**Toy quadcopter for online sale**

**Who and why**
- Beginners aged 14 and up who want a ready-to-fly quadcopter.
- We sell online. Most returns of such toys are for damage in the post, a broken propeller or foot, or a dead motor.

**Volume and price**
- 100,000 a year.
- Works cost at most 12 US dollars, without handset.

**Size and mass**
- Ships fully assembled in our stock carton: at most 350 x 350 x 100 mm with everything fitted.
- Flying mass at most 135 g.

**Flight**
- Six minutes of hover per charge, at 15 W and 3.7 V.
- Lifts 10 g beyond its own mass. With that aboard, full thrust is at least 1.25 times the weight.
- The pilot can tell nose from tail in poor light.

**Knocks and safety**
- A bump into a wall at 0.5 m/s must not bring the blades into contact with anything.
- One foot takes a sideways knock of ten times the craft's weight.
- A blocked propeller is cut off within half a second.
- The boxed product survives a 1 m drop.
- The cell must come with a UN 38.3 transport report.

**Environment**
- Indoors, and outdoors in dry, calm weather, 0 to 40 °C.

**Must work with**
- Our 2.4 GHz handset.
- Our USB charging lead: it charges one 3.7 V cell and takes a two-pin keyed plug, 2.0 mm pitch. No tools for charging.

**Repair**
- A customer can change a propeller, foot or motor with one small cross-head screwdriver.

**Maker**
- A toy moulding shop with hand assembly.
- No mould may have more than two side-moving cores.
- The line uses one driver bit throughout.

---

**What the rotors must lift**

At the 135 g limit, with 10 g aboard, 1.25 times the weight is 181 g of thrust, or 45 g per rotor. The mass aim is 105 g, but the parts as drawn add up to about 120 g, so I size everything for 120 g. Ten times that weight is 12 N, which becomes the knock load for the legs and arms.

Six minutes at 15 W takes 1.5 Wh. A 500 mAh cell at 3.7 V holds 1.85 Wh, so the flight uses 81 % of it.

**Large, slow propellers**

The cheapest motor that fits the mass is a brushed coreless one, 7 x 20 mm. It gives 1 mN m at 36,600 rpm and 1.6 A. With a thrust coefficient of about 0.11, a propeller driven directly at that speed makes 46 g at 55 mm diameter. For equal thrust, power rises as the diameter falls, so it needs about 2.5 times the power of a 135 mm propeller. Six minutes would become less than three.

A brushless motor could turn a large propeller directly, but it needs six power transistors where a brushed motor needs one. I leave it out to save cost.

So each motor drives a 135 mm propeller through one 6 : 1 spur stage. That gives 5.5 mN m at 6,100 rpm after losses, and 0.11 x 1.2 x 101.7² x 0.135⁴ = 0.45 N, or 46 g. Four rotors lift 184 g.

The 350 mm limit would allow propellers of about 155 mm, which would save some 13 % of the power. I stay at 135 mm. The craft is then 310 mm square, with 20 mm left on each side for packing.

**Keeping a 0.3 mm module in mesh**

The pinion has 11 teeth and the gear 66, on 11.6 mm centres. The gear is 20.2 mm across and runs inside a 24 mm pod. With bearing play the centres open to 11.64 mm and the contact ratio is 1.22, so there is little to lose.

If motor and bearings sat in separate pieces, their errors would add. One nylon motor holder therefore carries both. Its tube takes two oiled bronze bushes, 14 mm apart between centres, and its slit sleeve grips the motor can. The slit faces away from the gear, so the stiff side sets the mesh.

The rotor shaft is hardened 420 steel, 1.97 mm in a 2 mm bore. The gear is pressed on below and an acetal adapter above. They leave 0.4 mm of end play, because nylon grows with damp and heat. The propeller sits on the adapter's two flats under one screw.

**An X-shaped body that carries from below**

Separate arms plugged into a hub would add four joints where the bending is greatest, and motor leads to thread through them. Instead one ABS lower shell forms belly, arms and pods, with a 0.9 mm wall. It runs unbroken through the narrow neck. With a section modulus of about 30 mm³ there, 12 N at the rotor gives 12 x 26 / 30 = 10 MPa.

A single upper skin would have to find four bearing tubes at once, each with 0.15 mm of clearance. A 0.1 % difference in shrinkage over 112 mm uses 0.11 mm of that. So the upper shell stops at the necks, and each pod has its own cover. A strap on the cover reaches under the upper shell and round its last boss, which ties the seam together.

Slots in the arms and caps, and holes in the pod floors, let air past the motors. Dry-weather use allows these openings.

**Guards and legs that take the knocks**

Both are polypropylene, which bends where ABS would crack, and both can be replaced. Each guard is a rail on three T-shaped spokes, held by two pegs and a screw. The rail stands 6.7 mm outside the blade tips, the tops of the spokes about 5.9 mm, and the rail's inward-hooked ends about 6 mm.

The estimated stiffness is at least 1.1 N/mm. Hit in the middle, one guard absorbs 0.5 x 1.1 x 5.9² = 19 mJ before the blade touches, which is 0.56 m/s at 120 g. One hooked end alone absorbs 0.5 x 1.1 x 6² = 19.8 mJ, which is 0.57 m/s. For this the ends turn in by only 45°: at 80° they would stand 4.7 mm off the tips and absorb 12 mJ, which is 0.45 m/s.

Each leg plugs into the belly with a tenon and takes one screw. A 12 N knock across the arm gives about 26 MPa of bending at mid-shin, where polypropylene yields near 30.

**Cell, current and leads**

The cell is a stock 25 x 43 x 7.5 mm pack with a protection board. It lies in a bay under the belly, close to the rotors' centre, behind a latched door. Its plug stands 8 mm out of the belly, so it can be unplugged for charging without opening anything.

The controller limits each motor to 2 A and stops all four if one stays there for 0.3 s. With lamps and electronics the total is then at most 8.2 A, through 9 A contacts. Motor and lamp leads run inside the arms to keyed sockets on one board. Lamps under the arms are blue in front and green behind.

**Moulds for 100,000 a year**

Every plastic piece that we make is injection moulded. Slots and vents run along the mould's opening direction, so the side cores are kept for cross holes: two for the hinge lugs of the lower shell, two for the door's knuckles and one for the leg's screw hole. The lower shell is fed from the middle of the bay's roof, so that its four arms fill alike, and the sprue is drilled out. The shaft is headed from wire, knurled, hardened and ground.

**Assembly and repair**

Lenses, lamp strips, battery socket, switch and board go into the lower shell from above. The four drives follow, each built and checked on the bench. Then come pod covers, upper shell, guards and propellers; cell, door and legs go on from below. All 36 screws are 1.4 mm with the same recess, in two lengths.

A propeller or a leg is one screw. A motor takes eleven: one for the propeller, eight for the upper shell and two for the pod cover. It then unplugs and lifts out of its sleeve.

**Check against the brief**

Size: met, 310 x 310 x 83 mm in a carton of 350 x 350 x 100 mm. Mass: met at about 120 g of the 135 g allowed, though over my own aim of 105 g. Thrust with 10 g aboard: 184 / 130 = 1.42 against 1.25, met on paper with the full 3.7 V at the motors; there is no mount for a load, as the brief asks only for the lift. What the cell and leads lose at 6.5 A isn't in that sum, so the thrust late in a charge has still to be worked out and measured. Six minutes at 15 W: to be tested, with 19 % of the charge in hand.

Wall bump: met on paper against a flat wall at room temperature, at 0.56 m/s in the middle of a guard and 0.57 m/s when one hooked end takes it all, and to be tested. Not shown at 40 °C, where polypropylene is softer: the guard must keep 0.86 N/mm there, or get deeper spokes. Not met between the rotors: the guards leave these sides open, so a wall's corner, a chair leg or a hand can reach a blade. Before release the guards must close these sides and keep the blades clear at 0.5 m/s wherever they are hit. The longer rails, and the spokes to hold them, have still to be worked out. What the guards gain in mass must be saved elsewhere, since hover at 120 g already takes 4 A at 3.7 V, or 14.8 of the 15 W. The model still has the guards with open sides, and none of this mass saving.

Foot knock: to be tested, since 26 MPa of bending, with some twist on top, leaves little below the yield, and polypropylene yields lower at 40 °C. The shin therefore needs thicker rims, which aren't in the model yet. A harder knock bends the shin. Blocked propeller: set to 0.3 s at 2 A, to be tested. Below about a third of full duty a blocked motor draws less than 2 A and isn't cut off, so the controller must get a lower limit for low throttle. Carton drop and running at 0 to 40 °C: to be tested. Transport report: to come from the cell's supplier.

Telling nose from tail in poor light: to be tested with the blue and green lamps. Handset: to be tested with the board's 2.4 GHz radio. Charging lead: met in voltage, pins and pitch, with the fit of the key to be tested. One-driver repair: met, though the motor is slow to reach. Side cores: met, two at most. One driver bit: met.

Works cost: not costed; parts, moulding and assembly must be priced against the 12 US dollars before moulds are ordered. Brushed motors, one transistor each, stock cell and connectors, and moulds with few side cores serve it.

The mesh is the main production risk. At the far end of the tolerances the contact ratio is estimated at 1.02, so every drive is turned by hand before it goes in.

design.py (build123d, millimetres) builds the pieces and their assembly, and ends with product, the parts list, where each made piece names the folder of its shop programs. Its other words: bodies: what moves as one, the first standing still; joins: how the copies of a body hold; joints: a tree, each at 0 in the pose drawn; after: joints that move first; holds_by: the pair that keeps a setting, or hand, or load; lifted: off the floor for this move; stops: copies that meet at the end of a range; couples: gears, screws, belts and cables; cables: drawn only; order: each copy with the way it comes from, and how far; show: about six seconds of the product at work; limbs: a latch, tab or flap that bends as part of its piece; yearly: how many are made in a year; spec: the ratings, loads, sizes and flows of such a product; drives: what moves each axis; tools: tool points with their payload; balances: it walks, flies, swims or balances; tolerances: datums, sizes and fits that matter, by piece. Part 1 of 2:

FILE: design.py
"""Toy quadcopter, 310 x 310 mm over its guards, with four geared coreless drives.

Shells, door and board are built about the body's centre on the seam; the nose is +y.
The pieces of a pod are built about the rotor's axis on the seam, with +x outward along the arm.
"""

import functools
import math

from build123d import *


# Layout
SEAM = 52  # the shells' seam above the floor
ARM = 112  # centre to rotor axis
ARMS = {"front right": 45, "front left": 135, "rear left": 225, "rear right": 315}
BLADE_ANGLES = {"front right": 35, "front left": 117, "rear left": 170, "rear right": 55}
HANDS = {"front right": 1, "front left": -1, "rear left": 1, "rear right": -1}  # 1 turns anticlockwise from above
WALL = 0.9
DRAFT = 0.7
LEAD_IN = 0.3

# Skin: sections of half an arm, from the waist to the rotor. Each runs from the spine (along) to the rim (along, across).
PLAN = [(0, 23.3, 23.3), (4, 25.8, 21), (10, 28.8, 18.6), (18, 32.8, 16.6), (28, 38.5, 15), (39, 46, 13.6), (52, 56, 11.9), (64, 66, 10.4),
        (75, 76, 9), (83, 83, 8), (89, 89, 7.6), (94, 94, 8.3), (99, 99, 10), (105, 105, 11.5), (ARM, ARM, 12)]
# For each section: height at the spine, the shoulder's distance from the rim, and its drop under the crown
BACK = [(17, 9.5, 2), (17, 9.5, 2), (16.8, 9.6, 1.7), (16.2, 9.6, 1.2), (15.3, 9.2, 0.8), (14, 8, 0.6), (12.4, 6.5, 0.5), (10.9, 5.3, 0.5),
        (9.6, 4.3, 0.4), (8.8, 3.6, 0.4), (8.6, 3.1, 0.4), (8.9, 2.6, 0.3), (9.5, 2.1, 0.2), (9.9, 1.6, 0.1), (10, 1.4, 0.1)]
BELLY = [(15, 6, 0.5), (15, 6, 0.5), (15, 6.1, 0.5), (14.9, 6.2, 0.4), (14.5, 6, 0.3), (13.6, 5.3, 0.3), (12.2, 4.4, 0.3), (10.7, 3.6, 0.3),
         (9.3, 2.9, 0.3), (8.6, 2.4, 0.3), (8.9, 1.9, 0.2), (10.3, 1.3, 0.2), (12, 0.8, 0.1), (12.9, 0.6, 0.1), (13, 0.5, 0.1)]
SHOULDER_BLEND = {1: 2.2, -1: 3}
WAIST = math.hypot(*PLAN[0][1:])
POD_R, POD_TOP, POD_BOTTOM = PLAN[-1][2], BACK[-1][0], -BELLY[-1][0]
NECK = 86  # the pod cover's seam on the arm
STRAP_END, STRAP_WIDTH, STRAP_THICK = 76.5, 7, 1.2  # the cover's strap under the upper shell
POD_VENT_D, POD_VENT_R = 5.2, 6.3  # the perforated face under the gear
GILL_WIDTH, GILL_SLANT = 1.3, 45
GILLS = [(38.5, 11, 7.5), (42.3, 10.4, 7.2), (46.1, 9.9, 6.9), (49.9, 9.4, 6.6), (53.7, 8.9, 6.3), (57.5, 8.4, 6)]  # along, across, length
BELLY_GILLS = [(52, 8.3, 6), (56, 7.9, 5.4), (60, 7.6, 4.8), (64, 7.3, 4.2)]
CAP_R, CAP_TOP, CAP_EDGE = 5.1, 20.4, 1.8  # the round cap over the motor
CAP_VENTS, CAP_VENT_R, CAP_SILL = [(0, 4), (90, 2.4), (-90, 2.4)], 3, 11  # direction and width of each; where they begin
DUCT_WIDTH, DUCT_LENGTH = 4.4, 6  # for the motor's leads, behind the cap

# Screws and bosses
SCREW_D, SCREW_HEAD_D, SCREW_HEAD_H = 1.4, 2.7, 1.16
SHORT_SCREW, LONG_SCREW = 6, 10
PILOT_D, CLEAR_D, WELL_D, BOSS_D = 1.15, 1.7, 3.1, 3.1
SHELL_SCREWS = [(29, 5), (80.5, 2)]  # along the arm; the height at which the two bosses meet
SPIGOT, WELL_FLOOR = 0.8, 1.2
POD_SCREWS, DOWEL_D, DOWEL_Z = [(-11.2, 7.3), (-11.2, -7.3)], 3.3, -4  # each screw passes through a hollow dowel of the motor holder
POD_SCREW_Z = DOWEL_Z - WELL_FLOOR
REST_X, REST_Y = -6, 9  # two rests under the holder, outboard of the drive's centre of mass
RIB = 0.9
ARM_RIBS, TAB_HEIGHT = [(41.5, 4.2), (70, 2), (92, 1)], 1.5  # along the arm, height over the floor
FIT_PLAY, SEAM_GAP = 0.12, 0.15  # at pegs and tabs; between a pod's cover and the upper shell

# Drive
MODULE, PINION_TEETH, GEAR_TEETH, TOOTH_SHIFT, PRESSURE_ANGLE, BACKLASH = 0.3, 11, 66, 0.3, 20, 0.02
RATIO = GEAR_TEETH / PINION_TEETH
CENTRES = MODULE * (PINION_TEETH + GEAR_TEETH) / 2 + 0.05
MOTOR_D, MOTOR_LENGTH, MOTOR_SHAFT_D, MOTOR_SHAFT_LENGTH, MOTOR_Z = 7, 20, 1, 5.2, -4  # coreless motor, size 720
PINION_FACE, PINION_BORE, PINION_FLOOR = 3.8, 0.95, 0.8  # pressed on the motor's plain 1 mm shaft, up to its floor
PINION_Z = MOTOR_Z - MOTOR_SHAFT_LENGTH - PINION_FLOOR
GEAR_Z, GEAR_FACE, GEAR_RIM_R, GEAR_WEB, GEAR_HOLE_D, GEAR_HOLE_R, HUB_D = -9, 2, 8.4, 0.9, 4, 5.4, 4.6
BUSH_BORE, BUSH_D, BUSH_LENGTH = 2, 5, 2  # ISO 2795 plain bush
TUBE_D, TUBE_BOTTOM, TUBE_TOP, TUBE_BORE = 6.8, -5, 11, 4.4
SLEEVE_D, SLEEVE_TOP, MOTOR_SEAT, PINION_PASS_D, HOLDER_PLATE = 8.7, 7, 4.5, 4.6, 1
SLEEVE_SLIT, SLEEVE_WINDOW, WINDOW_SILL = 1.6, 3.4, 1
BUSH_PRESS, MOTOR_PRESS, KNURL_PRESS = 0.09, 0.1, 0.08
MOTOR_SEAT_X = MOTOR_PRESS / 2 - CENTRES  # the slit sleeve opens away from the gear; its stiff side sets the mesh
PINION_BAND, HUB_BAND, KNURL_BAND = [-0.03, 0.03], [-0.045, 0.02], [-0.025, 0.025]  # limits of the press fits, under and over
BUSH_BAND, SLEEVE_BAND, SEAT_ZONE = [-0.05, 0.025], [-0.04, 0.045], 0.11
END_PLAY = 0.2  # at each bush; damp and heat take 0.14 of the 0.4
JOURNAL_D = BUSH_BORE - 0.03
GEAR_BORE, GEAR_SEAT_LENGTH, SHAFT_HEAD_D, SHAFT_HEAD_H = 2.05, 3.4, 3.2, 0.7
ADAPTER_BORE, ADAPTER_FLOOR, SHAFT_TOP = 1.6, 1.5, 18
ADAPTER_Z = TUBE_TOP + END_PLAY
DRIVE_D, DRIVE_FLATS, DRIVE_BOTTOM, DRIVE_TOP = 4, 3.2, 21.5, 27.5  # the adapter's end, with two flats

# Propeller
PROP_R, PROP_HUB_D, PROP_NECK_D, PROP_HUB_BOTTOM, PROP_TOP, BLADE_Z = 67.5, 8, 5.9, 26.6, 31, 29
BLADE = [(2, 3.7, 13.9, 19, 1.6), (14, 4.3, 12.5, 19, 1.4), (28, 4.6, 10.6, 18, 1.2), (42, 4.8, 8.7, 15.5, 1.1),
         (55, 5, 6.9, 13, 1), (PROP_R + 1, 5.2, 5.1, 11, 0.9)]  # radius, leading edge, trailing edge, pitch angle, thickness
BLADE_CAMBER, BLADE_LAND, BLADE_CORNER, TIP_R = 0.05, 0.6, 14, 2.5

# Guard
GUARD_R, GUARD_SPAN, GUARD_Z, RAIL_WIDTH, RAIL_HEIGHT, HOOK_R = 76, 91, 28.5, 1.8, 2.8, 2.4
SPOKE_ANGLE, SPOKE_ROOT_WIDTH, SPOKE_WIDTH = 35, 2.8, 2
SPOKE_CROWN, SPOKE_LAND, SPOKE_WEB, WEB_DRAFT = 0.6, 0.5, 1, 2  # a T: the rounded back, the flat at its edges, and the web under it
SPOKE_DEPTH, KNEE_DEPTH, KNEE_BEND_R, RISE_ANGLE = 5.5, 4.5, 5, 70
SPOKE_END_R = GUARD_R - RAIL_WIDTH + 0.35
YOKE_Z, YOKE_CENTRE, YOKE_R, YOKE_WIDTH, YOKE_DRAFT = POD_TOP + 0.5, 3, 8.9, 2.6, 5
YOKE_TOP = YOKE_Z + SPOKE_DEPTH + 0.1
SPOKE_Z = YOKE_Z + SPOKE_DEPTH - SPOKE_CROWN - SPOKE_LAND / 2  # where the spokes are widest
GUARD_PEGS, PEG_D, PEG_LENGTH, PEG_PRESS, GUARD_SCREW, GUARD_SCREW_Z = [(0.7, 8), (0.7, -8)], 2, 3, 0.01, 9.6, YOKE_Z + 1.7

# Legs, four single ones with flared feet
LEG_AT, LEG_Z = 35.5, -15.5
LEG_WIDTH, FOOT_WIDTH, LEG_FLANGE, LEG_SPLAY, LEG_WEB, LEG_ROOT, LEG_RIMS = 6, 3.2, 2, 22, 0.8, 3, (1.7, 0.9)
TENON_AT, TENON_THICK, TENON_WIDTH, TENON_LENGTH = ARM_RIBS[0][0] - LEG_AT, 3.8, 5.8, 6  # its socket stands in the arm's first rib
LEG_LENGTH = SEAM + LEG_Z

# Lamps under the arms
LENS_AT, LENS_LENGTH, LENS_WIDTH, LENS_WALL, LENS_SEAT, LENS_PROUD, LENS_PRESS = 63, 24, 5.6, 1, -6.7, 0.5, 0.06
STRIP_SCREW, STRIP_WIDTH, STRIP_THICK, STRIP_PADS = 47.5, 5.6, 0.8, (53.6, 57.2)
STRIP_Z, STRIP_POST = LENS_SEAT + LENS_WALL, (70, 74)

# Battery bay and door
BAY_WIDTH, BAY_FRONT, BAY_REAR, BAY_TOP, BAY_RIM = 26.9, 23.5, -27, -6.5, -16.5
BAY_SLOTS = [((0, -11), 22, 14), ((-6.2, 15), 9.6, 12), ((6.2, 15), 9.6, 12)]  # centre, width, length
BRIDGE_WIDTH, BRIDGE_THICK, SPRUE_HOLE_D = 5, 1.8, 4  # the roof's middle bar leads the melt to both sides; the sprue is drilled out of it
SCOOP_Y, SCOOP_R, SCOOP_TOP = -5, (6, 3.2), -11  # for a fingertip beside the cell
CELL_WIDTH, CELL_LENGTH, CELL_THICK, CELL_PLAY = 25, 40, 7.5, 0.2  # lithium-polymer pouch, size 752540
CELL_BOARD, CELL_ROOM = 3, 44  # what the protection board adds across the pouch's end; the longest pack that fits
FOAM_THICK, FOAM_WIDTH, FOAM_LEG, FOAM_Y = 1.5, 6, 7.5, 5.2  # a strip up the walls and across the roof, squeezed by a third: it holds the cell while the door is open
CELL_REAR = BAY_FRONT - CELL_PLAY - CELL_LENGTH - CELL_BOARD
DOOR_THICK, DOOR_RIB, DOOR_OPEN, GUSSET_LENGTH, GUSSET_WIDTH = 1, 1.5, 235, 46, 2  # the door folds right back, on to the belly
HINGE_Y, HINGE_Z, HINGE_PIN_D, HINGE_PIN_LENGTH, KNUCKLE_D = BAY_FRONT + 3.2, -18, 1.5, 24, 3.6
LUG_WIDTH, KNUCKLE_WIDTH, HINGE_PLAY, LUG_BORE, HINGE_KNURL_D = 2.4, 3, 0.2, 1.52, 1.6
LATCH_WIDTH, LATCH_THICK, LATCH_GAP, LATCH_ROOT, LATCH_TIP, LATCH_BITE, LATCH_SWING = 9, 1.4, 1, -7, -18.7, 0.7, 8
LEDGE_DEPTH, LEDGE_TOP, OVERTRAVEL, BARB_RISE = 1, -15.2, 0.55, 0.25  # the barb's tip dips 0.55 as the latch bends, and has 0.8 to pass the ledge
BARB_Z = LEDGE_TOP + OVERTRAVEL
LATCH_Y = BAY_REAR + LEDGE_DEPTH + 0.1  # the back of the latch at its barb
LATCH_BEND_Y = LATCH_Y + 1.3 + LATCH_THICK + LATCH_GAP / 2  # its bend leans forward, to clear the ledge as the door swings
LATCH_FRONT = LATCH_BEND_Y + LATCH_GAP / 2 + LATCH_THICK

# Electrics
BOARD_SIZE, BOARD_THICK, BOARD_CORNER, BOARD_HOLES, BOARD_HOLE_D, BOARD_Z = 36, 1, 3, 30, 1.8, -1
BOARD_TOP = BOARD_Z + BOARD_THICK
BOARD_KEY, BOARD_KEY_D = (0, BOARD_SIZE / 2), 2  # a pin in a notch at the nose: the board seats one way only
# Two-pin keyed connectors: width, depth, height, pitch, hole for a pin, the pins' offset from the middle
CONNECTORS = {"motor": (5.9, 4.5, 6, 2, 0.75, 0.55), "lamp": (4.25, 3.2, 4.2, 1.25, 0.5, -0.45), "battery": (6.2, 4, 14, 2, None, 0)}
MOTOR_SOCKET, LAMP_SOCKET = Location((14.3, 7.2, 0), 90), Location((7.9, 14.3, 0), 180)  # for the front right arm, on the board
MATED_HEIGHT, PLUG_SEAT = {"motor": 8, "lamp": 5.7, "battery": 22}, {"motor": 1, "lamp": 1, "battery": 9}
SOCKET_WALL, PLUG_PRESS, SOCKET_FLANGE = 0.5, 0.03, 0.8
BATTERY_SOCKET = Location((-BOARD_SIZE / 2 - 1.3, 0, 0), 90)  # its mouth is flush with the belly, its flange lies under the edge of the board
BATTERY_PADS, SWITCH_PADS, AERIAL_PAD = [(-3.1, -14), (1.5, -14)], [(-1.8, -9.8), (1.8, -9.8)], (0.8, 13.6)
SWITCH_SIZE, SWITCH_Y, KNOB, KNOB_LENGTH, SWITCH_TRAVEL, SWITCH_PITCH = (8.6, 3.6, 3.6), -29.9, 1.5, 3.4, 2, 2.5  # slide switch SS12D00
LEAD_D, POWER_LEAD_D, POWER_BEND_R = 0.8, 1.3, 4.5

MIN_Z = (Align.CENTER, Align.CENTER, Align.MIN)
MAX_Z = (Align.CENTER, Align.CENTER, Align.MAX)
OFF_POD = Pos(-ARM, 0, 0) * Rot(0, 0, -45)  # brings the front right pod to the origin


def lean(height, angle=DRAFT):
    """What a drafted wall gains over its height."""
    return abs(height) * math.tan(math.radians(angle))


def turned(*profile, mode=Mode.ADD):
    """A round feature from its (radius, z) outline, at the current places."""
    return add(Solid.revolve(Face(Wire.make_polygon([(r, 0, z) for r, z in profile])), 360, Axis.Z), mode=mode)


def boss(d, tip, root, edge=0, mode=Mode.ADD):
    """A round post that is d across at its tip and grows toward its root."""
    way = math.copysign(edge, root - tip)
    nose = [(d / 2 - edge, tip), (d / 2, tip + way)] if edge else [(d / 2, tip)]
    return turned((0, tip), *nose, (d / 2 + lean(root - tip), root), (0, root), mode=mode)


def hole(d, mouth, end, edge=LEAD_IN):
    """A cored hole with a lead-in at its mouth."""
    way = math.copysign(edge, end - mouth)
    return turned((0, mouth), (d / 2 + edge, mouth), (d / 2, mouth + way), (d / 2, end), (0, end), mode=Mode.SUBTRACT)


def pilot(mouth, end):
    """The tapered hole in which a screw forms its thread."""
    way = math.copysign(0.2, end - mouth)
    return turned((0, mouth), (PILOT_D / 2 + 0.2, mouth), (PILOT_D / 2, mouth + way), (PILOT_D / 2 - lean(end - mouth, 0.55), end), (0, end), mode=Mode.SUBTRACT)


def block(x, y, z, mode=Mode.ADD):
    """A box between two values on each axis."""
    return add(Solid.make_box(*(abs(b - a) for a, b in (x, y, z)), Plane((min(x), min(y), min(z)))), mode=mode)


def pad(x, y, tip, root, mode=Mode.ADD):
    """A rib or pad between two values of x and y at its tip, which grows toward its root."""
    ends = [Wire.make_polygon([(a, b, z) for a, b in ((min(x) - g, min(y) - g), (max(x) + g, min(y) - g), (max(x) + g, max(y) + g), (min(x) - g, max(y) + g))])
            for z, g in ((tip, 0), (root, lean(root - tip)))]
    corners = [e.vertices() for e in ends]
    sides = [Face(Wire.make_polygon([corners[0][k], corners[0][k - 1], corners[1][k - 1], corners[1][k]])) for k in range(4)]
    return add(Solid(Shell([*map(Face, ends), *sides])).fix(), mode=mode)


def both(width):
    return -width / 2, width / 2


def on_arms():
    return PolarLocations(0, len(ARMS), ARMS["front right"])


# ---------------------------------------------------------------- the skin

def section_poles(k, side, depth):
    """The points that shape section k: crown, shoulder and flank; with depth, that far under the surface."""
    rows = BACK if side > 0 else BELLY
    (spine, along, out), (high, inset, drop) = PLAN[k], rows[k]
    across = Vector(along - spine, out)
    wide, fall, skew = across.length, 0, 1
    if 0 < k < len(PLAN) - 1:
        rim = Vector(PLAN[k + 1][1:]) - Vector(PLAN[k - 1][1:])
        fall = (rows[k + 1][0] - rows[k - 1][0]) / (PLAN[k + 1][0] - PLAN[k - 1][0])
        skew = rim.length * wide / abs(rim.cross(across).Z)
    tilt, blend = fall * across.X / wide, SHOULDER_BLEND[side]
    shoulder, knee = Vector(wide - inset, high - drop + tilt * (wide - inset)), Vector(wide - 0.012 * high, high / 3)
    crown = Vector(0, high) + Vector(1, tilt) * 0.4 * (shoulder.X - blend)
    before, after = (shoulder + (p - shoulder).normalized() * blend for p in (crown, knee))
    net = [Vector(0, high), crown, before, shoulder, after, knee, Vector(wide, 0)]
    inward = [Vector(q.Y - p.Y, p.X - q.X).normalized() for p, q in zip(net, net[1:])]
    moves = [Vector(0, -1), *((m + n) / (1 + m.dot(n)) for m, n in zip(inward, inward[1:])), Vector(-1, 0)]
    net = [p + Vector(m.X * skew, m.Y * math.hypot(1, fall)) * depth for p, m in zip(net, moves)]
    return [Vector(spine, 0, side * p.Y) + across * (p.X / wide) for p in net]


@functools.cache
def skin(side, depth=0):
    """The body above (1) or below (-1) the seam: a loft for each half arm and a round nose on each pod."""
    stations = [spine + along for spine, along, _ in PLAN]
    guides = []
    for j, points in enumerate(zip(*(section_poles(k, side, depth) for k in range(len(PLAN))))):
        start = Vector(1, -1 if j else 0).normalized() * ((points[1] - points[0]).length / (stations[1] - stations[0]))
        guides.append(Edge.make_spline(list(points), [start, Vector(0.5, 0)], parameters=stations, scale=False).geom_adaptor())
    count = 36
    steps = [stations[0] + (stations[-1] - stations[0]) * (k / count - math.sin(2 * math.pi * k / count) / 9) for k in range(count + 1)]
    sections = [Edge.make_bspline([Vector(g.Value(t)) for g in guides], [0, 0, 0, 0, 1, 2, 3, 4, 4, 4, 4], 3) for t in steps]
    flank = Shell.make_loft([Wire([s]) for s in sections]).face()
    nose = Face.revolve(sections[-1], -180, Axis((ARM, 0, 0), (0, 0, 1)))
    faces = [f.rotate(Axis.Z, angle) for angle in ARMS.values() for f in (flank, flank.mirror(Plane.XZ), nose)]
    rim = Wire([e for e in Shell(faces).edges() if abs((e @ 0.5).Z) < 1e-4])
    return Solid(Shell([*faces, Face(rim)])).fix()


def surface(side, depth, point, way):
    """Where a line from a point inside the front right arm meets the skin, in the arm's coordinates."""
    line = Axis(point, way).located(Rot(0, 0, ARMS["front right"]))
    hits = [p for p, _ in skin(side, depth).find_intersection_points(line) if (p - line.position).dot(line.direction) > 0]
    return Vector(point) + Vector(way) * min((p - line.position).length for p in hits)


def roof(side, along, across=0, depth=WALL):
    return surface(side, depth, (along, across, side * 0.1), (0, 0, side)).Z


def gills(rows, side):
    with BuildPart() as slots:
        with BuildSketch(), on_arms():
            for along, across, length in rows:
                for hand in (1, -1):
                    with Locations((along, hand * across)):
                        SlotOverall(length, GILL_WIDTH, rotation=-hand * GILL_SLANT)
        extrude(amount=side * 20)
    return slots.part


def knob_slot():
    block(both(KNOB + SWITCH_TRAVEL + 0.4), (-WAIST - 2, SWITCH_Y - SWITCH_SIZE[1] / 2), both(KNOB + 0.4), Mode.SUBTRACT)


# ---------------------------------------------------------------- shells and covers

def make_upper_shell():
    with BuildPart() as rib:  # holds the switch down
        pad(both(RIB), (-WAIST, SWITCH_Y + 1), SWITCH_SIZE[2] / 2, 20)
        add(skin(1, WALL / 2), mode=Mode.INTERSECT)
    with BuildPart() as shell:
        add(skin(1))
        add(skin(1, WALL), mode=Mode.SUBTRACT)
        with on_arms():
            block((NECK, 2 * ARM), both(3 * POD_R), (-1, 20), Mode.SUBTRACT)
        add(gills(GILLS, 1), mode=Mode.SUBTRACT)
        add(rib.part)
        for along, meet in SHELL_SCREWS:
            with on_arms(), Locations((along, 0)):
                boss(BOSS_D, meet, roof(1, along, depth=WALL / 2), LEAD_IN)
                pilot(meet, roof(1, along + 1) - 0.1)
        with on_arms():  # a post keeps the outer end of the lamp strip down on its lens
            pad(STRIP_POST, both(RIB), STRIP_Z + STRIP_THICK + FIT_PLAY, roof(1, sum(STRIP_POST) / 2, depth=WALL / 2))
        knob_slot()
    return shell.part


def motor_cap(depth):
    """The cap over the motor and the duct for its leads, or the room that far under their surface."""
    base, grow = Plane.XY.offset(SLEEVE_TOP - 1), lean(CAP_TOP - SLEEVE_TOP, 1) - depth
    with BuildPart() as duct:
        with BuildSketch(base), Locations((-CENTRES - DUCT_LENGTH / 2, 0)):
            SlotCenterToCenter(DUCT_LENGTH, DUCT_WIDTH + 2 * grow)
        extrude(amount=CAP_TOP - depth - base.origin.Z, taper=1)
        fillet(duct.edges().group_by(Axis.Z)[-1], CAP_EDGE - depth)
    with BuildPart() as cap:
        with BuildSketch(base), Locations((-CENTRES, 0)):
            Circle(CAP_R + grow)
        extrude(amount=CAP_TOP - depth - base.origin.Z, taper=1)
        fillet(cap.edges().group_by(Axis.Z)[-1], CAP_EDGE - depth)
        add(duct.part)
    return cap.part


def cap_vents():
    """Slots through which the propeller's wash reaches the motor."""
    with BuildPart() as vents:
        for angle, width in CAP_VENTS:
            with Locations(Location((-CENTRES, 0, 0), angle)):
                pad((CAP_VENT_R, CAP_R + 1), both(width), CAP_SILL, CAP_TOP + 1)
    return vents.part


def strap_top():
    return roof(1, NECK, STRAP_WIDTH / 2) - FIT_PLAY


def pod_skin(side, depth, start):
    with BuildPart() as pod:
        add(OFF_POD * skin(side, depth))
        block((start - ARM, 2 * POD_R), both(3 * POD_R), both(60), Mode.INTERSECT)
    return pod.part


def make_pod_cover():
    with BuildPart() as inside:
        for x, y in POD_SCREWS:
            with Locations((x, y)):
                boss(BOSS_D, 0, POD_TOP)
            pad((x - 1, x + 1), (y, math.copysign(POD_R, y)), 0.5, POD_TOP)
        block((NECK + SEAM_GAP - ARM, NECK + 3 - ARM), both(STRAP_WIDTH), (strap_top() - STRAP_THICK, POD_TOP))
        with Locations((GUARD_SCREW, 0)):
            boss(BOSS_D, GUARD_SCREW_Z - SHORT_SCREW - 1.5, POD_TOP)
        add(pod_skin(1, WALL / 2, NECK), mode=Mode.INTERSECT)
    with BuildPart() as nose:
        with Locations((GUARD_SCREW, 0)):
            boss(BOSS_D, YOKE_Z, 3)
        add(pod_skin(1, WALL / 2, NECK), mode=Mode.SUBTRACT)
    with BuildPart() as keepers:  # two ribs keep the motor down in its sleeve
        with Locations((-CENTRES, 0)), PolarLocations(0, 2, 130, 200):
            pad((2, CAP_R), both(RIB), MOTOR_Z + MOTOR_LENGTH + 0.3, CAP_TOP)
        add(motor_cap(WALL / 2), mode=Mode.INTERSECT)
    with BuildPart() as cover:
        add(pod_skin(1, 0, NECK + SEAM_GAP))
        add(motor_cap(0))
        add(pod_skin(1, WALL, NECK - 1), mode=Mode.SUBTRACT)
        add(motor_cap(WALL), mode=Mode.SUBTRACT)
        add(inside.part)
        add(nose.part)
        add(keepers.part)
        add(cap_vents(), mode=Mode.SUBTRACT)
        with BuildSketch(Plane.XY.offset(strap_top())):  # the strap hooks over the upper shell's last boss and carries the pod's bending past the seam
            with Locations((NECK + 1 - ARM, 0)):
                Rectangle(NECK + 1 - STRAP_END, STRAP_WIDTH, align=(Align.MAX, Align.CENTER))
        extrude(amount=-STRAP_THICK)
        with Locations((SHELL_SCREWS[1][0] - ARM, 0)):
            hole(BOSS_D + 2 * FIT_PLAY, strap_top(), strap_top() - STRAP_THICK)
        with Locations(*GUARD_PEGS):
            turned((0, YOKE_Z), (PEG_D / 2 + RIB, YOKE_Z), (PEG_D / 2 + RIB, YOKE_Z - PEG_LENGTH), (0, YOKE_Z - PEG_LENGTH))
            hole(PEG_D, YOKE_Z, YOKE_Z - PEG_LENGTH - 0.2)
        with Locations((GUARD_SCREW, 0)):
            pilot(YOKE_Z, GUARD_SCREW_Z - SHORT_SCREW - 0.6)
        with Locations(*POD_SCREWS):
            pilot(0, roof(1, ARM + POD_SCREWS[0][0], POD_SCREWS[0][1] + 0.5) - 0.1)
        hole(TUBE_D + 0.3, POD_TOP - WALL - 0.2, POD_TOP + 1)
    return cover.part


def bay(depth):
    """The box round the battery, or the room that far inside its walls."""
    grow = WALL - depth
    with BuildPart() as box:
        pad(both(BAY_WIDTH + 2 * grow), (BAY_REAR - grow, BAY_FRONT + grow), BAY_TOP + grow, BAY_RIM - 5)
    return box.part


def scoop(depth):
    """The wall round the finger's scoop, or the room that far inside it."""
    grow = WALL - depth
    with BuildPart() as cone, Locations((BAY_WIDTH / 2, SCOOP_Y)):
        turned((0, BAY_RIM), (SCOOP_R[0] + 1.1 * grow, BAY_RIM), (SCOOP_R[1] + 0.6 * grow, SCOOP_TOP + grow), (0, SCOOP_TOP + grow))
    return cone.part


def tenon(grow, top, root, mode=Mode.ADD):
    """A leg's tenon about the leg's screw; with grow."""
    return pad((TENON_AT - TENON_THICK / 2 - grow, TENON_AT + TENON_THICK / 2 + grow), both(TENON_WIDTH + 2 * grow), top, root, mode)


def lens_outline(grow):
    with Locations((LENS_AT, 0)):
        SlotOverall(LENS_LENGTH + 2 * grow, LENS_WIDTH + 2 * grow)


def lower_shell_inside():
    """All that stands on the lower shell's floor."""
    switch_back, deep = SWITCH_Y + SWITCH_SIZE[1] / 2, -BELLY[0][0]
    width, depth, *_ = CONNECTORS["battery"]
    with BuildPart() as inside:
        add(bay(0))
        add(scoop(0))
        pad(both(BAY_WIDTH + WALL), both(BRIDGE_WIDTH), BAY_TOP + BRIDGE_THICK, BAY_TOP)
        boss(SPRUE_HOLE_D + 3, BAY_TOP + BRIDGE_THICK, BAY_TOP)
        with Locations(BOARD_KEY):
            boss(BOARD_KEY_D, BOARD_TOP + 0.5, BAY_TOP, LEAD_IN)
        with Locations(BATTERY_SOCKET):
            pad(both(width + 2 * RIB + 0.4), both(depth + 2 * RIB + 0.4), BOARD_Z - SOCKET_FLANGE, deep)
        pad(both(LATCH_WIDTH + 2), (BAY_REAR - WALL - 0.3, BAY_REAR), BAY_TOP + WALL, deep)
        with GridLocations(BOARD_HOLES, BOARD_HOLES, 2, 2):
            boss(BOSS_D, BOARD_Z, deep)
        for hand in (1, -1):  # the switch's cradle
            pad((hand * 3.2, hand * (SWITCH_SIZE[0] / 2 + 1)), (-WAIST - 1, switch_back + 0.85), 0, deep)
        with on_arms():
            pad((SHELL_SCREWS[0][0], LENS_AT), both(RIB), LEG_Z + 4.5, deep)
            pad((LENS_AT, SHELL_SCREWS[1][0]), both(RIB), LENS_SEAT - 0.2, deep)
            for along, height in ARM_RIBS:
                floor, side = roof(-1, along), surface(-1, WALL, (along, 0, -0.1), (0, 1, 0)).Y
                pad((along - RIB / 2, along + RIB / 2), both(2 * side + 2), min(floor + height, LENS_SEAT - 0.3), deep)
                for hand in (1, -1):
                    pad((along - RIB / 2, along + RIB / 2), (hand * (side - 1.5), hand * (side + 1)), 0, deep)
            for along, top in ((LEG_AT, LEG_Z + 6), (STRIP_SCREW, STRIP_Z)):
                with Locations((along, 0)):
                    boss(BOSS_D, top, deep)
            with Locations((LEG_AT, 0)):
                tenon(FIT_PLAY / 2 + RIB, LEG_Z + TENON_LENGTH, LEG_Z)
            for x, y in POD_SCREWS:
                with Locations((ARM + x, y)):
                    boss(DOWEL_D + FIT_PLAY + 2 * RIB, -HOLDER_PLATE, deep)
                pad((ARM + x - 2.2, ARM + x + 2.2), (y, math.copysign(POD_R, y)), -HOLDER_PLATE, deep)
                pad((ARM + REST_X - RIB / 2, ARM + REST_X + RIB / 2), (math.copysign(REST_Y, y), math.copysign(POD_R, y)), -HOLDER_PLATE, deep)
        with BuildSketch(Plane.XY.offset(LENS_SEAT)), on_arms():
            lens_outline(LENS_WALL)
        extrude(amount=deep - LENS_SEAT, taper=-DRAFT)
        add(skin(-1, WALL / 2), mode=Mode.INTERSECT)
    return inside.part


def lower_shell_outside():
    """The bay's rim, the hinge and the seats of the legs."""
    with BuildPart() as outside:
        rim = WALL + lean(BAY_RIM - BAY_TOP - WALL)
        pad(both(BAY_WIDTH + 2 * rim), (BAY_REAR - rim, BAY_FRONT + rim), BAY_RIM, BAY_TOP - 1)
        for hand in (1, -1):
            lug = (hand * (HINGE_PIN_LENGTH / 2 - LUG_WIDTH), hand * HINGE_PIN_LENGTH / 2)
            pad(lug, (HINGE_Y - KNUCKLE_D / 2, HINGE_Y + KNUCKLE_D / 2), HINGE_Z - KNUCKLE_D / 2, BAY_TOP - 1)
            pad((lug[0] + hand * 0.3, lug[1] - hand * 0.3), (BAY_FRONT + 0.5, HINGE_Y - 1.2), BAY_RIM + 0.2, BAY_TOP - 1)
        with on_arms(), Locations((LEG_AT, 0)):
            boss(BOSS_D + 1.5, LEG_Z, LEG_Z + 3)
            tenon(FIT_PLAY / 2 + RIB + 0.1, LEG_Z, LEG_Z + 4)
        add(skin(-1, WALL / 2), mode=Mode.SUBTRACT)
    return outside.part


def make_lower_shell():
    width, depth, height, *_ = CONNECTORS["battery"]
    with BuildPart() as shell:
        add(skin(-1))
        add(skin(-1, WALL), mode=Mode.SUBTRACT)
        add(gills(BELLY_GILLS, -1), mode=Mode.SUBTRACT)
        add(lower_shell_inside())
        add(lower_shell_outside())
        add(bay(WALL), mode=Mode.SUBTRACT)
        add(scoop(WALL), mode=Mode.SUBTRACT)
        with on_arms():
            for along, _ in ARM_RIBS:  # tabs that locate the upper shell and the pod covers
                side = min(surface(1, WALL, (along + end, 0, TAB_HEIGHT), (0, 1, 0)).Y for end in both(RIB)) - FIT_PLAY
                for hand in (1, -1):
                    block((along - RIB / 2, along + RIB / 2), (hand * (side - 1.2), hand * side), (0, TAB_HEIGHT))
            for along, meet in SHELL_SCREWS:  # a socket for the upper shell's boss, over the screw's well
                with Locations((along, 0)):
                    boss(WELL_D - 0.15 + 2 * RIB, meet + SPIGOT, roof(-1, along, depth=WALL / 2))
                    hole(BOSS_D + 0.15, meet + SPIGOT, meet, 0.2)
                    boss(WELL_D - 0.15, meet - WELL_FLOOR, BAY_RIM, mode=Mode.SUBTRACT)
                    hole(CLEAR_D, meet - WELL_FLOOR, meet + 1, 0.2)
            with Locations((LEG_AT, 0)):
                pilot(LEG_Z, LEG_Z + 7)
                tenon(FIT_PLAY / 2, LEG_Z + TENON_LENGTH + 0.1, LEG_Z, Mode.SUBTRACT)
            with Locations((STRIP_SCREW, 0)):
                pilot(STRIP_Z, roof(-1, STRIP_SCREW + 1) + 0.1)
            with Locations(*((ARM + x, y) for x, y in POD_SCREWS)):  # a socket for the holder's dowel, over the screw's well
                hole(DOWEL_D + FIT_PLAY, -HOLDER_PLATE, DOWEL_Z, 0.2)
                boss(WELL_D, POD_SCREW_Z, POD_BOTTOM - 1, mode=Mode.SUBTRACT)
                hole(CLEAR_D, POD_SCREW_Z, 0, 0.2)
        with BuildSketch(Plane.XY.offset(POD_BOTTOM - 1)), on_arms(), Locations((ARM, 0)):  # the gear's perforated guard
            Circle(POD_VENT_R - POD_VENT_D / 2 - 1.5)
            with PolarLocations(POD_VENT_R, 6, 30):
                Circle(POD_VENT_D / 2)
            with Locations((-CENTRES, 0)):
                Circle(POD_VENT_D / 2 - 0.6)
        extrude(amount=4, mode=Mode.SUBTRACT)
        with BuildSketch(Plane.XY.offset(LENS_SEAT)), on_arms():
            lens_outline(0)
        extrude(amount=BAY_RIM - LENS_SEAT, taper=DRAFT, mode=Mode.SUBTRACT)
        with GridLocations(BOARD_HOLES, BOARD_HOLES, 2, 2):
            pilot(BOARD_Z, BAY_TOP - 2)
        with BuildSketch(Plane.XY.offset(BAY_TOP - 1)):
            for centre, across, length in BAY_SLOTS:
                with Locations(centre):
                    RectangleRounded(across, length, 2)
            Circle(SPRUE_HOLE_D / 2)
        extrude(amount=BRIDGE_THICK + 2, mode=Mode.SUBTRACT)
        for hand in (1, -1):  # stops behind the cell
            pad((hand * (CELL_WIDTH / 2 - 2), hand * (BAY_WIDTH / 2 + 0.4)), (BAY_FRONT - CELL_ROOM - RIB, BAY_FRONT - CELL_ROOM), BAY_RIM + 2, BAY_TOP + 0.4)
        block(both(LATCH_WIDTH + 0.6), (BAY_REAR - 0.4, BAY_REAR + LEDGE_DEPTH), (BAY_RIM, LEDGE_TOP))  # the latch's ledge, under a window
        pad(both(LATCH_WIDTH + 0.6), (BAY_REAR - 0.12, LATCH_FRONT + 0.4), LEDGE_TOP, BAY_TOP + 2, Mode.SUBTRACT)
        with Locations(BATTERY_SOCKET):
            pad(both(width + FIT_PLAY), both(depth + FIT_PLAY), BOARD_Z - height - 0.3, BOARD_Z, Mode.SUBTRACT)
        with Locations((0, SWITCH_Y)):
            Box(SWITCH_SIZE[0] + FIT_PLAY, SWITCH_SIZE[1] + FIT_PLAY, SWITCH_SIZE[2], mode=Mode.SUBTRACT)
        knob_slot()
        for hand in (1, -1):
            with Locations(Plane((0, HINGE_Y, HINGE_Z), z_dir=(hand, 0, 0))):
                hole(LUG_BORE, HINGE_PIN_LENGTH / 2 + 0.1, HINGE_PIN_LENGTH / 2 - LUG_WIDTH - 1)
    return shell.part


def make_battery_door():
    outer, knuckle_x = BAY_RIM - DOOR_THICK, HINGE_PIN_LENGTH / 2 - LUG_WIDTH - HINGE_PLAY
    gap, root = LATCH_GAP / 2, LATCH_FRONT - LATCH_THICK + lean(LATCH_ROOT - outer)
    with BuildPart() as door:
        with BuildSketch(Plane.XY.offset(outer)):
            with Locations((0, (BAY_FRONT + BAY_REAR - 0.7) / 2)):
                RectangleRounded(BAY_WIDTH + 2 * WALL + 0.2, BAY_FRONT - BAY_REAR + 1.3, 1.5)
            with Locations((0, BAY_FRONT)):
                Rectangle(2 * knuckle_x, HINGE_Y - BAY_FRONT, align=(Align.CENTER, Align.MIN))
            with Locations((0, root)):
                Rectangle(LATCH_WIDTH + 2.4, 10, align=(Align.CENTER, Align.MAX), mode=Mode.SUBTRACT)
                Rectangle(BAY_WIDTH, 10, align=(Align.MAX, Align.MAX), mode=Mode.SUBTRACT)  # the way out for the cell's leads
        extrude(amount=DOOR_THICK)
        with BuildSketch(Plane.XY.offset(BAY_RIM)):  # ribs that carry the cell, and run into the latch's root
            along, middle = BAY_FRONT - 1.5 - root, (BAY_FRONT - 1.5 + root) / 2
            with Locations((0, middle)):
                Rectangle(CELL_WIDTH - 2, along - 1)
                Rectangle(CELL_WIDTH - 2 - 2 * RIB, along - 1 - 2 * RIB, mode=Mode.SUBTRACT)
                with GridLocations(LATCH_WIDTH - 3, 0, 2, 1):
                    Rectangle(RIB, along - 1)
        extrude(amount=DOOR_RIB)
        with BuildSketch(Plane.YZ):  # a haunch at that root
            Polygon((root + 1, BAY_RIM), (root + 5, BAY_RIM), (root + 3, BAY_RIM + DOOR_RIB), (root + 1, BAY_RIM + DOOR_RIB), align=None)
        extrude(amount=LATCH_WIDTH / 2, both=True)
        with BuildSketch(Plane.YZ):  # the latch: a spring bent back on itself, with a barb and a thumb tab
            with BuildLine():
                Polyline((LATCH_FRONT, LATCH_ROOT), (root + LATCH_THICK, outer), (root, outer), (LATCH_BEND_Y + gap, LATCH_ROOT))
                RadiusArc((LATCH_BEND_Y + gap, LATCH_ROOT), (LATCH_BEND_Y - gap, LATCH_ROOT), -gap)
                Polyline((LATCH_BEND_Y - gap, LATCH_ROOT), (LATCH_Y + LATCH_THICK + 0.1, BARB_Z), (LATCH_Y + LATCH_THICK, LATCH_TIP), (LATCH_Y - 0.05, LATCH_TIP), (LATCH_Y, BARB_Z),
                         (LATCH_Y - 0.1 - LATCH_BITE, BARB_Z + BARB_RISE), (LATCH_Y - 0.1 - LATCH_BITE, BARB_Z + BARB_RISE + 0.4), (LATCH_Y + 0.5, BARB_Z + 3), (LATCH_BEND_Y - gap - LATCH_THICK, LATCH_ROOT))
                RadiusArc((LATCH_BEND_Y - gap - LATCH_THICK, LATCH_ROOT), (LATCH_FRONT, LATCH_ROOT), gap + LATCH_THICK)
            make_face()
        extrude(amount=LATCH_WIDTH / 2, both=True)
        for hand in (1, -1):
            with BuildSketch(Plane.YZ.offset(hand * (knuckle_x - KNUCKLE_WIDTH / 2))):  # a rib from each knuckle bears the hand's force
                Polygon((HINGE_Y, outer), (HINGE_Y - GUSSET_LENGTH, outer), (HINGE_Y, HINGE_Z - KNUCKLE_D / 2 + 0.1), align=None)
            extrude(amount=GUSSET_WIDTH / 2, both=True)
            with Locations(Plane((0, HINGE_Y, HINGE_Z), z_dir=(hand, 0, 0))):
                turned((0, knuckle_x), (KNUCKLE_D / 2, knuckle_x), (KNUCKLE_D / 2, knuckle_x - KNUCKLE_WIDTH), (0, knuckle_x - KNUCKLE_WIDTH))
                hole(HINGE_PIN_D + 0.2, knuckle_x, knuckle_x - KNUCKLE_WIDTH, 0.2)
        block(both(2 * (knuckle_x - KNUCKLE_WIDTH)), (HINGE_Y - HINGE_PIN_D / 2 - 0.2, HINGE_Y + 1), (outer - 1, BAY_RIM + 1), Mode.SUBTRACT)
    return door.part


def lens_floor(depth):
    """The plane of the lens's sloping face, or that far inside it."""
    a, b = (Vector(along, 0, roof(-1, along, depth=0) - LENS_PROUD + depth) for along in (LENS_AT - 10, LENS_AT + 10))
    return Plane(a, x_dir=b - a, z_dir=(b - a).cross(Vector(0, 1, 0)))


def make_lens():
    """Built where it lies in an arm along +x."""
    with BuildPart() as hollow:
        with BuildSketch(Plane.XY.offset(STRIP_Z)):
            lens_outline(-LENS_WALL + 0.05)
        extrude(amount=-10, taper=DRAFT)
        split(bisect_by=lens_floor(LENS_WALL))
    with BuildPart() as lens:
        with BuildSketch(Plane.XY.offset(LENS_SEAT)):
            lens_outline(LENS_PRESS / 2)
        extrude(amount=-10, taper=DRAFT)
        split(bisect_by=lens_floor(0))
        fillet(lens.faces().sort_by(Axis.Z)[0].edges(), 0.8)
        with BuildSketch(Plane.XY.offset(LENS_SEAT)):
            lens_outline(LENS_WALL)
        extrude(amount=LENS_WALL)
        add(hollow.part, mode=Mode.SUBTRACT)
    return lens.part


def make_leg():
    """Built about its screw on the belly, with +x outward along the arm."""
    foot, ankle = -LEG_LENGTH, 4 - LEG_LENGTH
    with BuildSketch(Plane.XZ) as shin:
        with BuildLine():
            ThreePointArc((2.6, -LEG_FLANGE), (LEG_SPLAY - 8.6, foot / 2), (LEG_SPLAY - 2.6, ankle))
            Polyline((LEG_SPLAY - 2.6, ankle), (LEG_SPLAY - 3.4, foot), (LEG_SPLAY + 4.2, foot), (LEG_SPLAY + 1.4, ankle))
            ThreePointArc((LEG_SPLAY + 1.4, ankle), (LEG_SPLAY - 3, foot / 2), (TENON_AT + 4, -LEG_FLANGE))
            Line((TENON_AT + 4, -LEG_FLANGE), (2.6, -LEG_FLANGE))
        make_face()
        fillet(shin.vertices().group_by(Axis.X)[-1] + shin.vertices().filter_by_position(Axis.X, LEG_SPLAY - 3.5, LEG_SPLAY - 3.3), 1.2)
    with BuildSketch(Plane.XZ) as pocket:  # it leaves rims that thicken toward the root
        with BuildLine():
            top, (root_rim, rim) = -LEG_FLANGE - LEG_ROOT, LEG_RIMS
            inner = ThreePointArc((LEG_SPLAY - 2.6 + rim, ankle), (LEG_SPLAY - 8.6 + (root_rim + rim) / 2, foot / 2), (4.8 + root_rim, top))
            outer = ThreePointArc((LEG_SPLAY + 1.4 - rim, ankle), (LEG_SPLAY - 3 - (root_rim + rim) / 2, foot / 2), (11.9 - root_rim, top))
            ThreePointArc(inner @ 1, (7.6, top + 1.4), outer @ 1)
            Polyline(inner @ 0, (LEG_SPLAY - 2, foot + rim), (LEG_SPLAY + 2.2, foot + rim), outer @ 0)
        make_face()
        with Locations((TENON_AT, -LEG_FLANGE / 2)):  # cores the root
            Circle(0.8)
    with BuildPart() as leg:
        extrude(shin.sketch, amount=LEG_WIDTH / 2, both=True)
        with BuildSketch(Plane.YZ):  # it narrows toward the foot
            Polygon(*((hand * width / 2, z) for hand, width, z in ((-1, FOOT_WIDTH, foot - 1), (1, FOOT_WIDTH, foot - 1), (1, LEG_WIDTH, -LEG_FLANGE), (-1, LEG_WIDTH, -LEG_FLANGE))), align=None)
        extrude(amount=2 * LEG_SPLAY, mode=Mode.INTERSECT)
        with BuildSketch(Plane.XY.offset(-LEG_FLANGE)), Locations((-LEG_WIDTH / 2, 0)):
            Rectangle(TENON_AT + 4 + LEG_WIDTH / 2, LEG_WIDTH, align=(Align.MIN, Align.CENTER))
        extrude(amount=LEG_FLANGE)
        fillet(leg.edges().filter_by(Axis.Z).group_by(Axis.X)[0], 2.5)
        for hand in (1, -1):
            extrude(Pos(0, hand * LEG_WEB / 2, 0) * pocket.sketch, amount=LEG_WIDTH, dir=(0, hand, 0), mode=Mode.SUBTRACT)
        tenon(0, TENON_LENGTH, 0)
        chamfer(leg.edges().group_by(Axis.Z)[-1], 2 * LEAD_IN)
        hole(CLEAR_D, 0, -LEG_FLANGE, 0.2)
    return leg.part


# ---------------------------------------------------------------- the drive

def make_motor_holder():
    seat = (BUSH_D - BUSH_PRESS) / 2
    with BuildPart() as holder:
        with BuildSketch():
            with Locations((-CENTRES / 2, 0)):
                SlotCenterToCenter(CENTRES, TUBE_D + 1)
            for x, y in POD_SCREWS:
                SlotCenterPoint((x, y / 2), (x, y), DOWEL_D + 0.7)
            with Locations((REST_X, 0)):  # wings that lie on the shell's rests
                Rectangle(1.6, 2 * REST_Y + 2.4)
        extrude(amount=-HOLDER_PLATE)
        with Locations(*POD_SCREWS):
            turned((0, DOWEL_Z), (DOWEL_D / 2 - 0.2, DOWEL_Z), (DOWEL_D / 2, DOWEL_Z + LEAD_IN), (DOWEL_D / 2, -HOLDER_PLATE), (0, -HOLDER_PLATE))
        for x, d, top in ((0, TUBE_D, TUBE_TOP), (-CENTRES, SLEEVE_D, SLEEVE_TOP)):
            with Locations((x, 0)):
                turned((0, top), (d / 2 - 0.2, top), (d / 2, top - 0.2), (d / 2 + lean(top), -HOLDER_PLATE / 2), (d / 2, TUBE_BOTTOM), (0, TUBE_BOTTOM))
        pad((-CENTRES, 0), both(RIB), SLEEVE_TOP - 0.5, 0)
        hole(2 * seat, TUBE_BOTTOM, TUBE_BOTTOM + BUSH_LENGTH)
        hole(2 * seat, TUBE_TOP, TUBE_TOP - BUSH_LENGTH)
        boss(TUBE_BORE - 0.1, TUBE_BOTTOM, TUBE_TOP, mode=Mode.SUBTRACT)
        with Locations((MOTOR_SEAT_X, 0)):
            hole(MOTOR_D - MOTOR_PRESS, SLEEVE_TOP, MOTOR_Z, 0.4)  # the seat of a 720 can, under a tapered way in
            boss(MOTOR_D - MOTOR_PRESS, MOTOR_Z + MOTOR_SEAT, SLEEVE_TOP, mode=Mode.SUBTRACT)
        with Locations((-CENTRES, 0)):
            hole(PINION_PASS_D, MOTOR_Z, TUBE_BOTTOM)
            pad(both(SLEEVE_WINDOW), both(SLEEVE_D + 1), WINDOW_SILL, SLEEVE_TOP + 1, Mode.SUBTRACT)  # air to the can
            for end in (TUBE_BOTTOM - 1, SLEEVE_TOP + 1):  # the slit sleeve springs: it grips warm or damp, and lets go to a pinch
                pad((-SLEEVE_D, 0), both(SLEEVE_SLIT), -HOLDER_PLATE / 2, end, Mode.SUBTRACT)
        with Locations(*POD_SCREWS):
            boss(CLEAR_D, DOWEL_Z, 0, mode=Mode.SUBTRACT)
    return holder.part


def involute_wheel(teeth, shift):
    """The outline of a spur gear with a tooth on +x."""
    angle, pitch_r = math.radians(PRESSURE_ANGLE), MODULE * teeth / 2
    base_r, tip_r, root_r = pitch_r * math.cos(angle), pitch_r + MODULE * (1 + shift), pitch_r - MODULE * (1.25 - shift)
    half = (MODULE * (math.pi / 2 + 2 * shift * math.tan(angle)) - BACKLASH) / (2 * pitch_r) + math.tan(angle) - angle

    def flank(r, hand, k):
        roll = math.acos(min(base_r / r, 1))
        turn = 2 * math.pi * k / teeth + hand * (half - math.tan(roll) + roll)
        return r * math.cos(turn), r * math.sin(turn)

    low = max(base_r, root_r)
    radii = (low, (low + tip_r) / 2, tip_r)
    edges = []
    for k in range(teeth):
        edges += [Edge.make_three_point_arc(*(flank(r, hand, k) for r in radii)) for hand in (-1, 1)]
        edges += [Edge.make_line(flank(tip_r, -1, k), flank(tip_r, 1, k)), Edge.make_line(flank(root_r, 1, k), flank(root_r, -1, k + 1))]
        if root_r < base_r:
            edges += [Edge.make_line(flank(root_r, hand, k), flank(base_r, hand, k)) for hand in (-1, 1)]
    return Face(Wire(edges))


def make_main_gear():
    with BuildPart() as gear:
        with BuildSketch(Plane.XY.offset(GEAR_Z)):
            add(involute_wheel(GEAR_TEETH, -TOOTH_SHIFT), rotation=180 / GEAR_TEETH)
            with PolarLocations(GEAR_HOLE_R, 6):
                Circle(GEAR_HOLE_D / 2, mode=Mode.SUBTRACT)
        extrude(amount=GEAR_FACE)
        boss(2 * GEAR_RIM_R, GEAR_Z + GEAR_WEB, GEAR_Z + GEAR_FACE, mode=Mode.SUBTRACT)
        boss(HUB_D, TUBE_BOTTOM - END_PLAY, GEAR_Z, 0.2)
        hole(GEAR_BORE, GEAR_Z, TUBE_BOTTOM)
    return gear.part


def make_pinion():
    """Built about the motor's axis."""
    with BuildPart() as pinion:
        with BuildSketch(Plane.XY.offset(PINION_Z)):
            add(involute_wheel(PINION_TEETH, TOOTH_SHIFT))
        extrude(amount=PINION_FACE)
        hole(PINION_BORE, PINION_Z + PINION_FACE, PINION_Z + PINION_FLOOR, 0.2)
    return pinion.part


def shaft_profile(journal_d=JOURNAL_D):
    """Head, knurled seat of the gear, journal, knurled seat of the adapter."""
    gear_r, top_r, head_r = (GEAR_BORE + KNURL_PRESS) / 2, (ADAPTER_BORE + KNURL_PRESS) / 2, SHAFT_HEAD_D / 2
    low, seat_end = GEAR_Z - SHAFT_HEAD_H, GEAR_Z + GEAR_SEAT_LENGTH
    return [(0, low), (head_r - 0.2, low), (head_r, low + 0.2), (head_r, GEAR_Z), (gear_r + 0.2, GEAR_Z), (gear_r, GEAR_Z + 0.2), (gear_r, seat_end),
            (journal_d / 2, seat_end + 0.2), (journal_d / 2, TUBE_TOP), (top_r, TUBE_TOP + 0.35), (top_r, SHAFT_TOP - LEAD_IN), (top_r - LEAD_IN, SHAFT_TOP), (0, SHAFT_TOP)]


def make_rotor_shaft():
    with BuildPart() as shaft:
        turned(*shaft_profile())
    return shaft.part


def drive_end(play):
    """The adapter's end with its two flats, or with play the socket for it."""
    with BuildPart() as end:
        boss(DRIVE_D + play, DRIVE_TOP, DRIVE_BOTTOM - 0.2, LEAD_IN)
        pad(both(2 * DRIVE_D), both(DRIVE_FLATS + play), DRIVE_TOP, DRIVE_BOTTOM - 0.2, Mode.INTERSECT)
    return end.part


def make_propeller_adapter():
    with BuildPart() as adapter:
        boss(HUB_D - 0.2, DRIVE_BOTTOM - 0.1, ADAPTER_Z)
        add(drive_end(0))
        hole(ADAPTER_BORE, ADAPTER_Z, SHAFT_TOP)  # pressed home on the shaft's end, which sets the end play
        pilot(DRIVE_TOP, SHAFT_TOP + ADAPTER_FLOOR)
    return adapter.part


# ---------------------------------------------------------------- propellers and guards

def camber_line(row, hand, lift=0, past=0):
    """Leading edge, middle and trailing edge of a blade's section; with lift, of its upper (1) or lower (-1) face; past carries it on beyond the edges."""
    radius, lead, trail, pitch, thick = row
    slope, middle, arch = math.tan(math.radians(pitch)), (lead - trail) / 2, 4 * BLADE_CAMBER / (lead + trail)
    return [Vector(radius, hand * y, BLADE_Z + y * slope + arch * y * (2 * middle - y) + lift * t / 2 * math.hypot(1, slope))
            for y, t in ((lead + past, BLADE_LAND), (middle, thick), (-trail - past, BLADE_LAND))]

def propeller(hand):
    sections = []
    for row in BLADE:
        upper, lower = camber_line(row, hand, 1), camber_line(row, hand, -1)
        sections.append(Face(Wire([Edge.make_three_point_arc(*upper), Edge.make_line(upper[2], lower[2]),
                                   Edge.make_three_point_arc(*lower[::-1]), Edge.make_line(lower[0], upper[0])])))
    corner = BLADE[1][2]
    with BuildPart() as blade:
        loft(sections)
        with BuildSketch() as plan:  # the root's slanted trailing edge and the rounded tip
            tip = math.sqrt(PROP_R ** 2 - (BLADE[-1][1] - TIP_R / 2) ** 2)
            Polygon(*((x, hand * y) for x, y in ((0, 8), (0, -1), (2.5, -2.5), (BLADE_CORNER + 3.5, -corner - 3), (tip, -corner), (tip, 8))), align=None)
            for y in (BLADE[-1][1], -BLADE[-1][2] - 0.3):
                with Locations((tip, hand * y)):
                    Rectangle(2 * TIP_R, 2 * TIP_R - 0.6, mode=Mode.SUBTRACT)
                with Locations((tip - TIP_R - 0.05, hand * (y - math.copysign(TIP_R - 0.3, y)))):
                    Circle(TIP_R)
        extrude(amount=2 * BLADE_Z, mode=Mode.INTERSECT)
    with BuildPart() as prop:
        turned((0, DRIVE_BOTTOM), (PROP_NECK_D / 2, DRIVE_BOTTOM), (PROP_NECK_D / 2 + 0.1, PROP_HUB_BOTTOM - 0.8), (PROP_HUB_D / 2 - 0.05, PROP_HUB_BOTTOM),
               (PROP_HUB_D / 2, BLADE_Z), (PROP_HUB_D / 2 - 0.05, PROP_TOP - 0.3), (PROP_HUB_D / 2 - 0.35, PROP_TOP), (0, PROP_TOP))
        with PolarLocations(0, 2):
            add(blade.part)
        add(drive_end(0.1), mode=Mode.SUBTRACT)
        hole(DRIVE_FLATS + 0.2, DRIVE_BOTTOM, DRIVE_BOTTOM + 0.6, 0.55)
        hole(WELL_D - 0.1, PROP_TOP, DRIVE_TOP + WELL_FLOOR, 0.2)
        hole(CLEAR_D, DRIVE_TOP + WELL_FLOOR, DRIVE_TOP, 0.2)
    return prop.part


def make_propeller_ccw():
    return propeller(1)


def make_propeller_cw():
    return propeller(-1)


def spoke_planes():
    """The planes across each of the guard's three spokes: at its root, before and after its knee, and in the rail. A plane's y points out of the spoke's back."""
    rise, climb, up = math.radians(RISE_ANGLE), GUARD_Z - SPOKE_Z, Vector(0, 0, 1)
    for (x, y), angle in zip((GUARD_PEGS[0], (GUARD_SCREW + 1, 0), GUARD_PEGS[1]), (SPOKE_ANGLE, 0, -SPOKE_ANGLE)):
        root, end = Vector(x, y, SPOKE_Z), Vector(SPOKE_END_R, 0, SPOKE_Z).rotate(Axis.Z, angle)
        way = (end - root).normalized()
        slant = way * math.cos(rise) + up * math.sin(rise)
        corner, run = end - way * (climb / math.tan(rise)), KNEE_BEND_R * math.tan(rise / 2)
        yield [Plane(point, x_dir=up.cross(way), z_dir=heading) for point, heading in ((root, way), (corner - way * run, way), (corner + slant * run, slant), (end + up * climb, slant))]


def spoke_section(plane, width, depth):
    land, top, neck = SPOKE_LAND / 2, SPOKE_LAND / 2 + SPOKE_CROWN, -SPOKE_LAND / 2 - 0.2
    half = [(width / 2, land), (width / 2, -land), (SPOKE_WEB / 2, neck), (SPOKE_WEB / 2 - lean(top - depth - neck, WEB_DRAFT), top - depth)]
    with BuildSketch() as section:
        with BuildLine():
            Polyline(*half, *((-x, y) for x, y in reversed(half)))
            ThreePointArc((-width / 2, land), (0, top), (width / 2, land))
        make_face()
    return plane * section.face()


def make_guard():
    middle_r = GUARD_R - RAIL_WIDTH / 2
    half_span = GUARD_SPAN / 2 - math.degrees(HOOK_R / middle_r)
    with BuildLine() as rail_line:
        arc = CenterArc((0, 0), middle_r, -half_span, 2 * half_span)
        JernArc(arc @ 1, arc % 1, HOOK_R, 45)  # turned in no further, to stay 6 mm off the blade tips
        JernArc(arc @ 0, -(arc % 0), HOOK_R, -45)
    with BuildPart() as guard:
        with BuildSketch(Plane.XY.offset(GUARD_Z - RAIL_HEIGHT / 2)):
            SlotArc(rail_line.wire(), RAIL_WIDTH)
        extrude(amount=RAIL_HEIGHT)
        fillet(guard.edges().group_by(Axis.Z)[0] + guard.edges().group_by(Axis.Z)[-1], 0.8)
        with BuildSketch(Plane.XY.offset(YOKE_TOP)):  # the yoke round the pod's nose, as deep as the spokes
            SlotArc(Edge.make_three_point_arc((YOKE_CENTRE - 1, 1.3 - YOKE_R), (YOKE_CENTRE + YOKE_R - YOKE_WIDTH / 2, 0), (YOKE_CENTRE - 1, YOKE_R - 1.3)), YOKE_WIDTH)
        extrude(amount=SPOKE_Z - YOKE_TOP)
        extrude(guard.faces(Select.LAST).sort_by(Axis.Z)[0], amount=SPOKE_Z - YOKE_Z, taper=YOKE_DRAFT)
        for place, r in (*((peg, PEG_D / 2 + 0.8) for peg in GUARD_PEGS), ((GUARD_SCREW, 0), WELL_D / 2 + 0.8)):
            with Locations(place):
                turned((0, YOKE_TOP + 0.1), (r, YOKE_TOP + 0.1), (r, SPOKE_Z - 0.5), (r - lean(SPOKE_Z - YOKE_Z), YOKE_Z), (0, YOKE_Z))
        for root, before, after, end in spoke_planes():
            knee = spoke_section(before, SPOKE_WIDTH, KNEE_DEPTH)
            loft([spoke_section(root, SPOKE_ROOT_WIDTH, SPOKE_DEPTH), knee])
            revolve(knee, Axis(before.origin + Vector(0, 0, KNEE_BEND_R), -before.x_dir), RISE_ANGLE)
            loft([spoke_section(after, SPOKE_WIDTH, KNEE_DEPTH), spoke_section(end, SPOKE_WIDTH, RAIL_WIDTH + 0.2)])
        with Locations(*GUARD_PEGS):
            boss(PEG_D + PEG_PRESS, YOKE_Z - PEG_LENGTH, YOKE_Z, LEAD_IN)
        with Locations((GUARD_SCREW, 0)):
            boss(WELL_D - 0.15, GUARD_SCREW_Z, YOKE_TOP + 1, mode=Mode.SUBTRACT)
            hole(CLEAR_D, GUARD_SCREW_Z, YOKE_Z, 0.2)
    return guard.part


# ---------------------------------------------------------------- boards

def socket_places(kind):
    """The four sockets of a kind on the main board, arm by arm."""
    return [Rot(0, 0, angle - ARMS["front right"]) * (MOTOR_SOCKET if kind == "motor" else LAMP_SOCKET) for angle in ARMS.values()]


def make_main_board():
    with BuildPart() as board:
        with BuildSketch():
            RectangleRounded(BOARD_SIZE, BOARD_SIZE, BOARD_CORNER)
            with GridLocations(BOARD_HOLES, BOARD_HOLES, 2, 2):
                Circle(BOARD_HOLE_D / 2, mode=Mode.SUBTRACT)
            with Locations(BOARD_KEY):
                Circle(BOARD_KEY_D / 2 + FIT_PLAY, mode=Mode.SUBTRACT)
            for kind in ("motor", "lamp"):
                *_, pitch, drill, _ = CONNECTORS[kind]
                with Locations(*socket_places(kind)), GridLocations(pitch, 0, 2, 1):
                    Circle(drill / 2, mode=Mode.SUBTRACT)
        extrude(amount=BOARD_THICK)
    return board.part


STRIP_ENDS = (STRIP_SCREW - 2.5, SHELL_SCREWS[1][0] - 1.6)
STRIP_FORK_R = WELL_D / 2 + RIB + 0.2


def make_lamp_strip():
    """Built along +x at its distance from the centre, with its LEDs up; its forked end straddles a boss."""
    with BuildPart() as strip:
        with BuildSketch():
            with Locations((STRIP_ENDS[0], 0)):
                Rectangle(STRIP_ENDS[1] - STRIP_ENDS[0], STRIP_WIDTH, align=(Align.MIN, Align.CENTER))
            with Locations((STRIP_SCREW, 0)):
                Circle(BOARD_HOLE_D / 2, mode=Mode.SUBTRACT)
            with Locations((SHELL_SCREWS[1][0], 0)):
                Circle(STRIP_FORK_R, mode=Mode.SUBTRACT)
        extrude(amount=STRIP_THICK)
    return strip.part
